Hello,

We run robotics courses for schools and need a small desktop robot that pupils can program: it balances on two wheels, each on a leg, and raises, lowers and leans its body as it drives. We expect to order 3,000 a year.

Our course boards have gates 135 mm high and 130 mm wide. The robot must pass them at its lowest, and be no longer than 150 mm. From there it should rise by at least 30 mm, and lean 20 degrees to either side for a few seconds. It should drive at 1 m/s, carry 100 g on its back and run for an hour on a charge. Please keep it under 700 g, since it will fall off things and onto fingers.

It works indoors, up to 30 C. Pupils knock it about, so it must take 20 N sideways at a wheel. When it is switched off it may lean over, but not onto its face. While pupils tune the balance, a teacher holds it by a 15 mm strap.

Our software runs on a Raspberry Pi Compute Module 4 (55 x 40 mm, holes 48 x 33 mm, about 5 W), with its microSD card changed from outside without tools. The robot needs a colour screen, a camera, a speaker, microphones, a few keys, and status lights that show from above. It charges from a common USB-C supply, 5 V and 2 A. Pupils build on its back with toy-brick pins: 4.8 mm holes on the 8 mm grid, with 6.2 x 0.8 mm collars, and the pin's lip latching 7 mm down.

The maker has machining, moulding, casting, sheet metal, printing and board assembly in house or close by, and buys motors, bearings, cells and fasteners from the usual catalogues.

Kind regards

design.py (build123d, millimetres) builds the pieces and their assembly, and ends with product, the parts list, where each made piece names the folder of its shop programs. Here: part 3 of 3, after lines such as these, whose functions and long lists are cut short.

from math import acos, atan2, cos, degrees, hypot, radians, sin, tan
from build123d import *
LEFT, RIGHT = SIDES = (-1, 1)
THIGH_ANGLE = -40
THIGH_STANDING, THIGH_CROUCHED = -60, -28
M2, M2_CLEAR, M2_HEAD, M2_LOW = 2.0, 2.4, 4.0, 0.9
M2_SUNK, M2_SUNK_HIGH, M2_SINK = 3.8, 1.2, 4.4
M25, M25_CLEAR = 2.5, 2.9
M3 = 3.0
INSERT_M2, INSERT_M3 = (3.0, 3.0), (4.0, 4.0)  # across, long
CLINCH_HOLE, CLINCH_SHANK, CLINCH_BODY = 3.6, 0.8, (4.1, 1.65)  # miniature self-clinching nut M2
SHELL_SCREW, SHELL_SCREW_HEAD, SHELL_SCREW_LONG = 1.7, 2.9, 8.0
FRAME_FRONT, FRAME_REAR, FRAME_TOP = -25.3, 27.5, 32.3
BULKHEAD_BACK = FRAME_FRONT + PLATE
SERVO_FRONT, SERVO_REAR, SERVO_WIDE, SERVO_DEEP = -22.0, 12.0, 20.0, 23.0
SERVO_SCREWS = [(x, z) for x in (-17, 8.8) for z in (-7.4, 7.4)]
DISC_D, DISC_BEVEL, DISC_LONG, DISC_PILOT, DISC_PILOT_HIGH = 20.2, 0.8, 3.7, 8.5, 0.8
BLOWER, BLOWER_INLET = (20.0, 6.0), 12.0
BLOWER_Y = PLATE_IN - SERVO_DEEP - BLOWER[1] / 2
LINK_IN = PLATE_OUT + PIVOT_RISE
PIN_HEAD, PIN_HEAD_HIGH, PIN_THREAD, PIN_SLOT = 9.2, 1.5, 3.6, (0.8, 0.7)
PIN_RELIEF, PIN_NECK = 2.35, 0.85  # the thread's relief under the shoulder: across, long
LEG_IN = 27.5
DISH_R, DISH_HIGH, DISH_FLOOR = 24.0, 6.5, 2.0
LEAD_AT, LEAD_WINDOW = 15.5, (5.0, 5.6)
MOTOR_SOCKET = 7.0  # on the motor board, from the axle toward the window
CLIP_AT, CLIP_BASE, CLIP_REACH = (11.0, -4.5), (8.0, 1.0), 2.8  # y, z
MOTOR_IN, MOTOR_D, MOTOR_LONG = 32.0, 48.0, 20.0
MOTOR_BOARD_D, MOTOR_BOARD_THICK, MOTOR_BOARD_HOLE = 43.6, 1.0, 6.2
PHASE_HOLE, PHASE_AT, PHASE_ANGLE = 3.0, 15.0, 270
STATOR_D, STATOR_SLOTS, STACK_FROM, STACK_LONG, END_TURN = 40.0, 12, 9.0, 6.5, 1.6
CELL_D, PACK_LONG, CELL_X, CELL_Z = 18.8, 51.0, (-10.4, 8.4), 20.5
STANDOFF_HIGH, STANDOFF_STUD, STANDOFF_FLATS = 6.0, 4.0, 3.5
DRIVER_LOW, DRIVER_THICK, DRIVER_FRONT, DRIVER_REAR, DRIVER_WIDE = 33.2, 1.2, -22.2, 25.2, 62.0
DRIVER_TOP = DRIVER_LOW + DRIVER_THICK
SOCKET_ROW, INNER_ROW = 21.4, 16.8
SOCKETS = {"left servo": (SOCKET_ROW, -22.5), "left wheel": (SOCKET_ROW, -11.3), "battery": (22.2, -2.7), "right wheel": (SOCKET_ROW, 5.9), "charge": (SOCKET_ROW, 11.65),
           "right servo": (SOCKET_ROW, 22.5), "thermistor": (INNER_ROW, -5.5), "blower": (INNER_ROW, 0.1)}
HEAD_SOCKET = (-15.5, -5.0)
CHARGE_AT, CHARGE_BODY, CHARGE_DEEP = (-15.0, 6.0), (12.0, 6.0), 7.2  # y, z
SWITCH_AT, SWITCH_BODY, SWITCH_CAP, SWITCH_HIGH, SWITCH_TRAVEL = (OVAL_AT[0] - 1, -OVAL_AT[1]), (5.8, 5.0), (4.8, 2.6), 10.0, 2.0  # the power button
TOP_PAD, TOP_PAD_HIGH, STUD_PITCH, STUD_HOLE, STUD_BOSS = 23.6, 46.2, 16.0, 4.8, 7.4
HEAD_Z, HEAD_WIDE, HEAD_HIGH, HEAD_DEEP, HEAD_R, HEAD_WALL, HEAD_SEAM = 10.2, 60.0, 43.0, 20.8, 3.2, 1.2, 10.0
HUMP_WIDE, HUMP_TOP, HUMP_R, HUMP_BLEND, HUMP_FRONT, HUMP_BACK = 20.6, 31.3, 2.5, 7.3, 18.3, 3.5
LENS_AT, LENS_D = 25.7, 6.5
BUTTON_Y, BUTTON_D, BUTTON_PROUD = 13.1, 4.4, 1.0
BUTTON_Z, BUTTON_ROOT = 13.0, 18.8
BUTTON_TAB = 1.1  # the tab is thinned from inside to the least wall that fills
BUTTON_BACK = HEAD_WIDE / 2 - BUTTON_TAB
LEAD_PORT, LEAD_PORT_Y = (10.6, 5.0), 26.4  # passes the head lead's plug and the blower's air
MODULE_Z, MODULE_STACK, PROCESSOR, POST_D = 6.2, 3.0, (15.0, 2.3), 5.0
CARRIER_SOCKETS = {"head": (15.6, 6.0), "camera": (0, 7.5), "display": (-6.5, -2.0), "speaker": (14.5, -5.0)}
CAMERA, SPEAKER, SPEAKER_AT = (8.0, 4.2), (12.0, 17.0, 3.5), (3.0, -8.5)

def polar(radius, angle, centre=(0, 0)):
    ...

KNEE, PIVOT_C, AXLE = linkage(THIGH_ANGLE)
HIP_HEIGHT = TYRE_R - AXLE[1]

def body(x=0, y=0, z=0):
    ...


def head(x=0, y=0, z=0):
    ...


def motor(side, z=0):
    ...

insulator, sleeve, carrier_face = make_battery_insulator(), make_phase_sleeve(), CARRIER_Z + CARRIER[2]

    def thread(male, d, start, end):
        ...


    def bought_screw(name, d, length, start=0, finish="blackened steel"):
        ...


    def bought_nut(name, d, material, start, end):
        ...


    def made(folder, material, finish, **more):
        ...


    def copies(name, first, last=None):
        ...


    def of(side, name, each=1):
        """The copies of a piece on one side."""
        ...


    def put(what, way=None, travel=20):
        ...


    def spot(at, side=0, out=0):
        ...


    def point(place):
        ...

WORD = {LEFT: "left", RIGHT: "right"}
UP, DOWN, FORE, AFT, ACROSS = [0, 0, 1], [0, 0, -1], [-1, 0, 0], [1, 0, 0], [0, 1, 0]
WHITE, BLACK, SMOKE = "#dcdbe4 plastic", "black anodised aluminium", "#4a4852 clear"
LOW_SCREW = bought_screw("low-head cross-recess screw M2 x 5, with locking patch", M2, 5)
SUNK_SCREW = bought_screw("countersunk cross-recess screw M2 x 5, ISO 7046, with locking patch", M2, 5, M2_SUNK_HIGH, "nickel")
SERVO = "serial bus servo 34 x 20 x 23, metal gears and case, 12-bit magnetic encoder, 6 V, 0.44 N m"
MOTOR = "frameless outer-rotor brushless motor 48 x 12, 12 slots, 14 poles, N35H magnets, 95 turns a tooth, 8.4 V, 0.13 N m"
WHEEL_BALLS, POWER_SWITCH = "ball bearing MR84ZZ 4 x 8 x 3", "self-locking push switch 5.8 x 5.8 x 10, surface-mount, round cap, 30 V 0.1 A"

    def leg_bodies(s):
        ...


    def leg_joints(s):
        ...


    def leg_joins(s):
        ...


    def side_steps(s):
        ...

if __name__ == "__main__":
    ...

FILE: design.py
    def leg_steps(s):
        """The rotor is pressed onto its shaft and bearings first, so the inner bearing guides it in the base before the magnets reach the stator.
        The wheel lead is plugged into the motor before that goes into the dish."""
        out, inward, side = [0, s, 0], [0, -s, 0], WORD[s]
        pins, bushes = of(s, "Pivot pin", 3), of(s, "Link bush", 3)
        bearings = [list(pair) for pair in zip(of(s, "Wheel bearing outer ring", 2), of(s, "Wheel bearing inner ring", 2))]
        group = lambda name, *steps: {"group": f"{side} {name}", "steps": list(steps)}
        fit = lambda name: put([f"@{side} {name}"], out, 40)
        return [group("rotor", put(of(s, "Motor shaft")), put(bearings[0], out), put(of(s, "Race spacer"), out), put(of(s, "Preload spring"), out), put(bearings[1], out),
                      put(of(s, "Rotor bell"), out), put(of(s, "Motor rotor"), inward, 30), put(of(s, "Encoder magnet"), inward)),
                group("motor", put(of(s, "Motor base")), put(of(s, "Phase sleeve"), out), put(of(s, "Motor stator"), out), fit("rotor"), put(of(s, "Motor board"), inward), put(of(s, "Motor board screw", 2), inward)),
                group("tyred shell", put(of(s, "Wheel shell")), put(of(s, "Tyre"), out, 30)),
                group("thigh set", put(of(s, "Servo disc")), put(of(s, "Thigh dowel"), out), put(of(s, "Thigh"), out), put(of(s, "Thigh screw", 4), out), put([bushes[1]], inward)),
                group("link set", put(of(s, "Rear link")), put([bushes[0], bushes[2]], inward)),
                group("leg", put([f"{side.title()} lower leg-1"]), put(of(s, "Pivot insert", 2), out), put(of(s, "Strain relief"), inward), fit("motor"), put(of(s, "Motor screw", 3), inward),
                      fit("tyred shell"), put(of(s, "Wheel screw", 4), out), put(of(s, "Screw plug", 4), out), fit("thigh set"), put([pins[1]], out), fit("link set"), put([pins[2]], out)),
                put([f"@{side} leg"], out, 60), put([pins[0]], out), put(of(s, "Disc screw"), out), put(of(s, "Hip cap"), out)]

    def lead(d, *stops, cores=("black",), across=(0, 0, 0)):
        """Cores of these colours, side by side."""
        shifts = [Vector(across) * (k - (len(cores) - 1) / 2) for k in range(len(cores))]
        return [{"d": d, "finish": f"{colour} rubber", "through": [[on, list(Vector(at) + shift), way] for on, at, way in stops]} for colour, shift in zip(cores, shifts)]

    def on_frame(x, y, z, way):
        return "frame", [x, y, HIP_HEIGHT + z], way

    def in_head(x, y, z, way):
        return "frame", point(head(x, y, z)), way

    def on_carrier(name, x, y, z, way):
        return in_head(CARRIER_SOCKETS[name][0] + x, CARRIER_SOCKETS[name][1] + y, carrier_face + z, way)

    def socket(name):
        """From its socket down behind the battery."""
        return on_frame(*SOCKETS[name], DRIVER_LOW - 0.2, DOWN), on_frame(max(SOCKETS[name][0], SOCKET_ROW - 2.5), SOCKETS[name][1], 18, DOWN)

    def folded(*stops):
        """A flat lead's service loop in the head: places, and whether it runs up (1), down (-1) or turns toward the board (0) there."""
        return [in_head(x, y, z, [0, 0, way] if way else AFT) for x, y, z, way in stops]

    def on_motor(s, radius, angle, z, way):
        return f"{WORD[s]} lower leg", point(motor(s) * Location((*polar(radius, angle), z))), way

    def leg_leads(s):
        """The wheel lead hangs in a loop between its clip and the leg, long enough for the standing pose."""
        side, out, (clip_y, clip_z), clip_x = WORD[s], [0, s, 0], CLIP_AT, SERVO_REAR + CLIP_REACH
        servo_y = SOCKETS[f"{side} servo"][1]
        along = lambda x, y: list(motor(s).x_axis.direction * x + motor(s).y_axis.direction * y)
        gap = (LEG_IN + DISH_FLOOR - MOTOR_IN) / 2
        return [*lead(1.1, *socket(f"{side} servo"), on_frame(SOCKET_ROW - 2, servo_y, 1, [-0.6, 0, -0.8]), on_frame(SERVO_REAR, servo_y, -2, FORE), cores=["black"] * 3, across=(0, 1.1, 0)),
                *lead(1.6, *socket(f"{side} wheel"), on_frame(SOCKET_ROW, s * (clip_y - 3), 9, [-0.5, 0, -1]), *[on_frame(clip_x, s * clip_y, clip_z + k * CLIP_BASE[0] / 2, DOWN) for k in (1, -1)],
                      on_frame(4, s * 5, -16, [-1, s * 0.2, -0.5]), on_frame(-3, s * 17, -31, [0.1, s * 0.5, -1]), on_motor(s, LEAD_AT, 0, LEG_IN - MOTOR_IN - 1, out), on_motor(s, LEAD_AT, 0, gap - 0.6, out),
                      cores=["black"] * 2, across=(1.6, 0, 0)),
                *lead(0.8, on_motor(s, LEAD_AT, 0, gap - 0.6, out), on_motor(s, LEAD_AT - 3, 0, -0.7, along(-1, 0)), on_motor(s, MOTOR_SOCKET + 2.5, 0, -0.7, along(-1, 0)),
                      cores=["black"] * 4, across=along(0, 0.8)),
                *lead(0.5, on_motor(s, PHASE_AT, PHASE_ANGLE, MOTOR_BOARD_THICK, out), on_motor(s, PHASE_AT, PHASE_ANGLE, STACK_FROM - END_TURN, out), cores=["red", "yellow", "blue"], across=(0.5, 0, 0))]

    def key(hand, up):
        """A tab of the head shell that bends about its root."""
        x, y, reach = hand * (BUTTON_BACK + BUTTON_TAB / 2), up * BUTTON_Y, BUTTON_D / 2 + 0.12
        return {"name": f"{'upper' if up > 0 else 'lower'} {WORD[-hand]} key", "of": "Head shell-1", "box": [[x - 2, y - reach, BUTTON_Z - reach], [x + 2, y + reach, BUTTON_ROOT]],
                "at": point(head(x, y, BUTTON_ROOT)), "axis": [0, 0, hand], "range": [0, 2]}

    hip_crouch, hip_stand = THIGH_ANGLE - THIGH_CROUCHED, THIGH_ANGLE - THIGH_STANDING
    product = {
        "name": "XGO-Rider desktop wheel-legged balancing robot",
        "yearly": 3000,
        "pieces": {
            "Cradle": made("cradle", "ABS", "black plastic"),
            "Side plate": made("side_plate", "aluminium 6061-T6", BLACK),
            "Bulkhead": made("bulkhead", "aluminium 6061-T6", BLACK),
            "Tie rod": made("tie_rod", "aluminium 6061-T6", BLACK),
            "Back cover": made("back_cover", "aluminium 5052-H32", "anodised aluminium"),
            "Driver board": made("driver_board", "FR4", "black plastic"),
            "Battery insulator": made("battery_insulator", "foam", "black foam"),
            "Battery pad": made("battery_pad", "foam", "black foam"),
            "Battery buffer": made("battery_buffer", "rubber EPDM", "black rubber"),
            "Top cover": made("top_cover", "PC", SMOKE),
            "Top plate": made("top_plate", "PC", SMOKE),
            "Left fairing": made("left_fairing", "ABS", WHITE),
            "Right fairing": made("right_fairing", "ABS", WHITE),
            "Head back": made("head_back", "ABS", WHITE),
            "Head shell": made("head_shell", "ABS", WHITE),
            "Carrier board": made("carrier_board", "FR4", "green plastic"),
            "Heat spreader": made("heat_spreader", "aluminium 6063-T6", "aluminium"),
            "Servo disc": made("servo_disc", "aluminium 6061-T6", BLACK),
            "Thigh": made("thigh", "aluminium 7075-T6", BLACK),
            "Hip cap": made("hip_cap", "ABS", WHITE),
            "Rear link": made("rear_link", "aluminium 7075-T6", BLACK),
            "Link bush": made("link_bush", "phosphor bronze", "bronze"),
            "Left lower leg": made("left_lower_leg", "ABS", "#c6c5cf plastic"),
            "Right lower leg": made("right_lower_leg", "ABS", "#c6c5cf plastic"),
            "Pivot pin": made("pivot_pin", "stainless steel 304", "stainless steel", threads=[thread(True, M3, (0, 0, -PIN_NECK), (0, 0, -PIN_THREAD))]),
            "Motor base": made("motor_base", "aluminium 6061-T6", "aluminium"),
            "Motor board": made("motor_board", "FR4", "green plastic"),
            "Preload spring": made("preload_spring", "spring steel", "steel"),
            "Motor shaft": made("motor_shaft", "stainless steel 303", "stainless steel"),
            "Rotor bell": made("rotor_bell", "aluminium 6061-T6", "aluminium"),
            "Wheel shell": made("wheel_shell", "ABS", WHITE),
            "Screw plug": made("screw_plug", "silicone", "#dcdbe4 rubber"),
            "Tyre": made("tyre", "silicone", "#8e8c98 rubber"),
            "Battery pack": {"bought": "lithium-ion battery pack, two 18500 cells, 7.4 V 1.4 Ah, with protection and balancing board, XT30 lead, and 10k thermistor on a ZH lead", "finish": "blue plastic", "grams": 68},
            "Charging socket": {"bought": "snap-in USB-C charging socket 5 V 2 A, with CC resistors and lead", "material": "PA6", "finish": "black plastic", "grams": 1},
            "Power switch body": {"bought": POWER_SWITCH, "material": "PA6", "finish": "white plastic", "grams": 0.3},
            "Power switch button": {"bought": POWER_SWITCH, "material": "acetal (POM)", "finish": "black plastic", "grams": 0.1},
            "Antenna": {"bought": "self-adhesive flex antenna 15 x 5, 2.4 and 5 GHz, with U.FL lead", "material": "PET", "finish": "black plastic"},
            "Window": {"bought": "cover glass 58.2 x 41.2 x 0.8, dark tint", "material": "glass", "finish": "#0e1238 paint", "grams": 4.8},
            "Display": {"bought": "2.0 inch IPS display 320 x 240, SPI, 3.3 V", "finish": "black plastic", "grams": 7},
            "Camera": {"bought": "camera module 5 MP, 8 x 8, with flex lead", "finish": "black plastic", "grams": 0.6},
            "Speaker": {"bought": "boxed speaker 17 x 12 x 3.5, 8 ohm 2 W", "finish": "black plastic", "grams": 2},
            "Compute module": {"bought": "Raspberry Pi Compute Module 4 Lite, 2 GB, wireless, 5 V 5 W", "finish": "green plastic", "grams": 12},
            "Card socket": {"bought": "microSD socket, push-pull, with spring contacts, 12 x 11.4 x 1.4", "material": "steel", "finish": "stainless steel", "grams": 0.4},
            "Key switch": {"bought": "side-push tactile switch EVPAKE31A, 3.8 x 1.9 x 1.6, 1.6 N, stroke 0.12", "material": "PA6", "finish": "black plastic"},
            "Memory card": {"bought": "microSD card 32 GB", "material": "ABS", "finish": "black plastic", "grams": 0.25},
            "Blower": {"bought": "blower fan 20 x 20 x 6, 5 V 0.4 W, 0.5 m3/h, with lead and two-pin PicoBlade plug", "material": "PBT-GF30", "finish": "black plastic", "grams": 3},
            "Cable clip": {"bought": "self-adhesive cable clip 8 x 8, for 3.2 mm", "material": "PA6", "finish": "black plastic"},
            "Strain relief": {"bought": "moulded-on strain relief, supplied with the four-core wheel lead and its two plugs", "material": "TPE", "finish": "black rubber"},
            "Phase sleeve": {"bought": "silicone sleeve 2 x 3.2 x 4", "material": "silicone", "finish": "black rubber"},
            "Thermal pad": {"bought": "self-adhesive thermal pad 15 x 15 x 1, 3 W/mK", "material": "silicone", "finish": "grey rubber", "grams": 0.5},
            "Module spacer": {"bought": "tinned solder-on spacer 4.35 x 2.2 x 3, with a 2.8 pilot", "material": "brass", "finish": "brass"},
            "Hip servo case": {"bought": SERVO, "material": "aluminium", "finish": "black anodised aluminium", "grams": 23, "threads": [thread(False, M2, (*at, 0), (*at, -4)) for at in SERVO_SCREWS]},
            "Hip servo output": {"bought": SERVO, "material": "steel", "finish": "steel", "grams": 2, "threads": [thread(False, M25, (0, 0, DISC_LONG + DISC_PILOT_HIGH - 0.2), (0, 0, -2.2))]},
            "Motor stator": {"bought": MOTOR, "material": "steel", "finish": "copper", "grams": 50},
            "Motor rotor": {"bought": MOTOR, "material": "steel", "finish": "blackened steel", "grams": 33},
            "Encoder magnet": {"bought": "diametric encoder magnet 4 x 1.5, N35", "material": "steel", "finish": "nickel"},
            "Wheel bearing outer ring": {"bought": WHEEL_BALLS, "material": "steel", "finish": "steel", "grams": 0.4},
            "Wheel bearing inner ring": {"bought": WHEEL_BALLS, "material": "steel", "finish": "steel", "grams": 0.2},
            "Thigh dowel": {"bought": "ISO2338 2.5x6"},
            "Race spacer": {"bought": "bearing spacer 4.1 x 5.2 x 5", "material": "steel", "finish": "steel"},
            "Clinch nut": bought_nut("miniature self-clinching nut M2, for a 3.6 mm hole", M2, "steel", CLINCH_BODY[1], -CLINCH_SHANK),
            "Standoff": {"bought": "male-female hexagon standoff M2 x 6 + 4, 3.5 across flats", "material": "brass", "finish": "brass",
                         "threads": [thread(True, M2, (0, 0, 0), (0, 0, -STANDOFF_STUD)), thread(False, M2, (0, 0, STANDOFF_HIGH), (0, 0, STANDOFF_HIGH - 4.5))]},
            "Cradle insert": {"bought": "INSERT M2x3"},
            "Head insert": {"bought": "INSERT M2x3"},
            "Pivot insert": bought_nut("headed heat-set insert M3, 4 x 4, head 6.4 x 0.7", M3, "brass", 0, -INSERT_M3[1]),
            **{name: LOW_SCREW for name in ("Wheel screw", "Servo screw", "Back cover screw", "Head screw", "Top cover screw", "Thigh screw", "Motor board screw")},
            "Frame screw": bought_screw("wafer-head cross-recess screw M2 x 3, head 7, with locking patch", M2, 3),
            "Bulkhead screw": SUNK_SCREW,
            "Panel screw": SUNK_SCREW,
            "Fairing screw": bought_screw("countersunk cross-recess screw M2 x 6, ISO 7046, with locking patch", M2, 6, M2_SUNK_HIGH, "nickel"),
            "Tie rod screw": bought_screw("countersunk cross-recess screw M2 x 10, ISO 7046, with locking patch", M2, 10, M2_SUNK_HIGH, "nickel"),
            "Carrier screw": bought_screw("low-head cross-recess screw M2 x 8, with locking patch", M2, 8),
            "Shell screw": bought_screw("thread-forming screw for plastics 1.7 x 8", SHELL_SCREW, SHELL_SCREW_LONG, finish="nickel"),
            "Disc screw": bought_screw("wafer-head cross-recess screw M2.5 x 5, with locking patch", M25, 5),
            "Motor screw": bought_screw("pan-head cross-recess screw M2.5 x 8, ISO 7045, with locking patch", M25, 8)},
        "bodies": {"frame": ["Cradle-1"], "power button": ["Power switch button-1"], **leg_bodies(LEFT), **leg_bodies(RIGHT)},
        "joins": [*[[insert, "Cradle-1", "press"] for insert in copies("Cradle insert", 1, 12)], *[[insert, "Head back-1", "press"] for insert in copies("Head insert", 1, 4)],  # heat-set
                  *[[nut, "Back cover-1", "press"] for nut in copies("Clinch nut", 1, 4)], ["Power switch body-1", "Driver board-1", "solder"],
                  *[[copy, "Carrier board-1", "solder"] for copy in copies("Module spacer", 1, 4) + copies("Key switch", 1, 4)], ["Card socket-1", "Carrier board-1", "solder"],
                  ["Memory card-1", "Card socket-1", "press"],  # held by the socket's spring contacts
                  ["Charging socket-1", "Back cover-1", "snap"], ["Top plate-1", "Top cover-1", "glue"], ["Camera-1", "Head shell-1", "glue"], ["Display-1", "Window-1", "glue"],
                  # The next are stuck on with adhesive tape or their own backing, and peel off again
                  ["Window-1", "Head shell-1", "glue"], ["Speaker-1", "Display-1", "glue"], ["Thermal pad-1", "Heat spreader-1", "glue"], ["Blower-1", "Hip servo case-2", "glue"], ["Antenna-1", "Head back-1", "glue"],
                  *[[copy, "Back cover-1", "glue"] for copy in copies("Battery buffer", 1, 2)], *[["Battery pad-1", copy, "glue"] for copy in copies("Hip servo case", 1, 2)],
                  *[[copy, "Battery pack-1", "glue"] for copy in copies("Battery insulator", 1, 2)],
                  *leg_joins(LEFT), *leg_joins(RIGHT)],
        "joints": [*leg_joints(LEFT), *leg_joints(RIGHT),
                   {"name": "power", "type": "slide", "on": "frame", "moves": "power button", "at": point(body(*SWITCH_AT, DRIVER_TOP + SWITCH_HIGH)), "axis": DOWN, "range": [0, SWITCH_TRAVEL],
                    "holds_by": ["Power switch body-1", "Power switch button-1"]}],
        "loops": [{"between": [f"{WORD[s]} rear link", f"{WORD[s]} lower leg"], "at": spot(PIVOT_C, s, LINK_IN), "axis": ACROSS} for s in SIDES],
        "drives": [drive for s in SIDES for drive in (
            {"joint": f"{WORD[s]} hip", "by": of(s, "Hip servo case") + of(s, "Hip servo output"), "rated": 0.2, "peak": 0.44, "speed": 750},
            {"joint": f"{WORD[s]} wheel", "by": of(s, "Motor stator") + of(s, "Motor rotor"), "rated": 0.13, "peak": 0.2, "speed": 2400})],
        "balances": True,
        "rolls": {"along": FORE, "wheels": [[f"{WORD[s]} wheel", *of(s, "Tyre")] for s in SIDES]},
        "tools": [{"on": "Top plate-1", "at": spot((0, TOP_PAD_HIGH)), "payload_kg": 0.1}],
        # Rails: battery 7.4 V (8.4 V full), 8 A peak, through the XT30 plug, a 10 A fuse and the main switch's transistor on the driver board.
        #   Switched battery -> a 2 A fuse and a 2 A DF11 socket for each wheel -> wheel leads of two twisted pairs (supply and ground; data both ways, each wheel on a serial port of its own)
        #     -> 2 A Pico-EZmate sockets on the motor boards, 0.94 A rated and 1.5 A peak each. On each, three half bridges with gate drivers and biased shunts (the timer gives the dead time, and breaks at 2 A)
        #     feed the stator by three phase wires, and a 3.3 V regulator feeds its controller and 14-bit encoder.
        #   6 V, 3 A converter (to full duty, so it holds down to 6.3 V) -> a 2 A fuse and a 2 A PH socket for each servo -> three-core leads -> hip servos with their own drivers and encoders, 1.2 A stalled each.
        #   5 V, 5 A converter -> lamps, the blower by its two-core lead, and the four-core head lead (5 V, ground, two data) -> carrier board -> compute module, amplifier and speaker;
        #     the carrier's 3.3 V regulator feeds display and camera (flat leads), microphones, keys and card. The module's radio is set to its U.FL socket -> coaxial lead -> antenna.
        #   3.3 V, 0.3 A regulator -> balance controller and inertial sensor. USB-C 5 V, 2 A -> charge lead -> step-up charger -> battery; the pack's thermistor -> its lead -> the charger, which stops when it is cold or hot.
        #   There is no brake or stop button: the power button cuts all drives.
        # The blower's air passes the bulkhead's slot and the spreader's fins, sweeps the module, and leaves by the ports, the sound slots and the hump.
        "cables": [*leg_leads(LEFT), *leg_leads(RIGHT),
                   *lead(0.5, on_frame(*SOCKETS["thermistor"], DRIVER_LOW - 0.2, DOWN), on_frame(INNER_ROW - 0.5, SOCKETS["thermistor"][1] - 3, 27, [-0.2, -1, -0.2]),
                         on_frame(CELL_X[1] + 6.6, SOCKETS["thermistor"][1] - 9, CELL_Z + 6.6, [-0.3, -1, -0.3]), cores=["white"] * 2, across=(0.4, 0, -0.4)),
                   *lead(1.6, *socket("battery"), on_frame(SOCKET_ROW + 0.6, 0, 12, [-0.2, 0.1, -1]), on_frame(16.5, 0, 7, FORE),
                         on_frame(CELL_X[1] + 4.5, 0, CELL_Z - 8.3, UP), cores=["red", "black"], across=(0, 1.7, 0)),
                   *lead(1.0, *socket("charge"), on_frame(SOCKET_ROW + 1.5, SOCKETS["charge"][1], 2, DOWN), on_frame(20, 2, -3, [0, -1, 0]), on_frame(19.5, -13, 0, [-0.3, -1, 0.3]),
                         on_frame(15, CHARGE_AT[0] - 3, CHARGE_AT[1] - 2, UP), on_frame(FRAME_REAR - CHARGE_DEEP, *CHARGE_AT, AFT), cores=["red", "black"], across=(0.8, 0, 0.7)),
                   *lead(0.6, *socket("blower"), on_frame(17, BLOWER_Y + 0.5, 10, [-0.4, 0.1, -1]), on_frame(8, BLOWER_Y, 2, FORE), on_frame(BULKHEAD_BACK + BLOWER[0], BLOWER_Y, 2, FORE),
                         cores=["red", "black"], across=(0, 0.4, 0.5)),
                   *lead(0.9, on_frame(HEAD_SOCKET[0] - 3, HEAD_SOCKET[1], DRIVER_TOP + 2.4, FORE), on_frame(FRAME_FRONT, HEAD_SOCKET[1] + 1.5, HEAD_Z + LEAD_PORT_Y, FORE), in_head(2, LEAD_PORT_Y, HUMP_BACK + 3, FORE),
                         in_head(3.5, HEAD_HIGH / 2 - 2, carrier_face + 1.2, [0, -0.6, -1]), on_carrier("head", 0, 6, 2.4, DOWN), on_carrier("head", 0, 4, 2.4, DOWN), cores=["black"] * 4, across=(0, 0.9, 0)),
                   # The next two are flat flex leads, 11.5 and 6.5 wide, each drawn as its edges
                   # They and the speaker's lead fold up in loops, and are plugged in with the face held 35 off the board.
                   *lead(0.3, *folded((0, LENS_AT - CAMERA[0] / 2, 16.6, -1), (0, 4, 17.1, -1), (0, 2.7, 15.9, 0), (0, 4, 14.7, 1), (0, 14, 14.7, 1), (0, 15.2, 13.5, 0), (0, 14, 12.3, -1)),
                         on_carrier("camera", 0, 2.5, 0.6, DOWN), cores=["orange"] * 2, across=(0, 7.6, 0)),
                   *lead(0.3, *folded(*[(CARRIER_SOCKETS["display"][0], *stop) for stop in ((-16.5, 17.6, 1), (0, 17.1, 1), (1.2, 15.9, 0), (0, 14.7, -1), (-11, 14.7, -1), (-12.2, 13.5, 0), (-11, 12.3, 1))]),
                         on_carrier("display", 0, -2.5, 0.6, UP), cores=["orange"] * 2, across=(0, 6.2, 0)),
                   *lead(0.6, in_head(SPEAKER_AT[0] + SPEAKER[0] / 2, -14, 16.6, [0, -1, 0]), in_head(22, -12, 16.8, [0, -0.5, 1]), in_head(21, -1, 16.8, [0, 1, 0.3]), in_head(10.5, -1.5, 16, DOWN),
                         on_carrier("speaker", -3, 0, 1.8, [0, -1, 0]), cores=["red", "black"], across=(0.6, 0, 0)),
                   *lead(0.8, in_head(-20, 12, MODULE_Z - 0.4, [0, -1, 0.4]), in_head(-8, 17, 4.6, [0, -1, 0.6]), in_head(-6.2, 21, 6.5, [-0.3, 0, 1]), in_head(-6.2, HUMP_TOP - HEAD_WALL - 0.4, 7.5, UP))],
        "limbs": [key(hand, up) for hand in SIDES for up in SIDES],  # each key closes 0.1 of play, then pushes its 1.6 N side switch in by 0.12
        # Thermistor (ZH) and blower (PicoBlade) have plugs of different series, so neither goes into the other's socket. They are plugged in before the driver board is set down; the other leads from behind, before the back cover goes on.
        # The battery is built in. It slides out to the rear once fairings, back cover, top cover and driver board are off; legs, head and frame stay together.
        "order": [put(["Cradle-1"]), put(copies("Cradle insert", 1, 3), [0, LEFT, 0]), put(copies("Cradle insert", 4, 6), [0, RIGHT, 0]), put(copies("Cradle insert", 7, 10), UP), put(copies("Cradle insert", 11, 12), FORE),
                  put(["Bulkhead-1"], FORE), put(copies("Bulkhead screw", 1, 2), FORE), *side_steps(LEFT), put(["Tie rod-1"], [0, RIGHT, 0]), *side_steps(RIGHT),
                  {"put": ["Blower-1"], "path": [[0, -3, 0], [50, 0, 0]]},
                  {"group": "battery", "steps": [put(["Battery pack-1"]), *[put(of(s, "Battery insulator"), [0, s, 0]) for s in SIDES]]},
                  put(["Battery pad-1"], AFT, 60), put(["@battery"], AFT, 60),
                  {"group": "driver", "steps": [put(["Driver board-1"]), put(["Power switch body-1", "Power switch button-1"], UP)]}, put(["@driver"], UP), put(copies("Standoff", 1, 4), UP),
                  *leg_steps(LEFT), *leg_steps(RIGHT),
                  {"group": "back", "steps": [put(["Back cover-1"]), *[put(of(s, "Clinch nut", 2), [0, -s, 0], 10) for s in SIDES], put(["Charging socket-1"], AFT), put(copies("Battery buffer", 1, 2), FORE)]},
                  put(["@back"], AFT, 30), *[put(of(s, "Back cover screw", 2), [0, s, 0]) for s in SIDES],
                  {"group": "head tray", "steps": [put(["Head back-1"]), put(copies("Head insert", 1, 4), FORE), {"put": ["Antenna-1"], "path": [[0, 0, -2], [-20, 0, 0]]}]},
                  put(["@head tray"], FORE, 30), put(["Heat spreader-1"], FORE), put(copies("Head screw", 1, 4), FORE), put(["Thermal pad-1"], FORE),
                  {"group": "computer", "steps": [put(["Carrier board-1"]), put(["Card socket-1", *copies("Key switch", 1, 4)], FORE), put(copies("Module spacer", 1, 4), AFT), put(["Compute module-1"], AFT)]},
                  put(["@computer"], FORE, 30), put(copies("Carrier screw", 1, 4), FORE),
                  {"group": "face", "steps": [put(["Head shell-1"]), put(["Window-1"], FORE), put(["Display-1"], AFT), put(["Camera-1"], AFT), put(["Speaker-1"], AFT)]},
                  put(["@face"], FORE, 30), put(copies("Shell screw", 1, 4), FORE), put(["Memory card-1"], [0, RIGHT, 0]),
                  *[step for s in SIDES for step in (put([f"{WORD[s].title()} fairing-1"], [0, s, 0], 40), put(of(s, "Fairing screw") + of(s, "Panel screw") + of(s, "Tie rod screw"), [0, s, 0]))],
                  {"group": "lid", "steps": [put(["Top cover-1"]), put(["Top plate-1"], UP)]}, put(["@lid"], UP, 30), put(copies("Top cover screw", 1, 4), UP)],
        "show": [{"move": {"left hip": hip_stand, "right hip": hip_stand}, "seconds": 1}, {"move": {"roll": 150}, "seconds": 1.3},
                 {"move": {"left hip": hip_crouch, "right hip": hip_crouch}, "seconds": 1.1}, {"light": True, "seconds": 0.3},
                 {"move": {"left hip": 8, "right hip": -6}, "seconds": 0.7}, {"move": {"left hip": -6, "right hip": 8}, "seconds": 0.7}, {"move": {"left hip": 0, "right hip": 0, "roll": 0}, "seconds": 1.3}],
        "spec": {"grams": 560, "size": [None, 115, None], "volts": 7.4, "watts": 10, "run_hours": 1}}
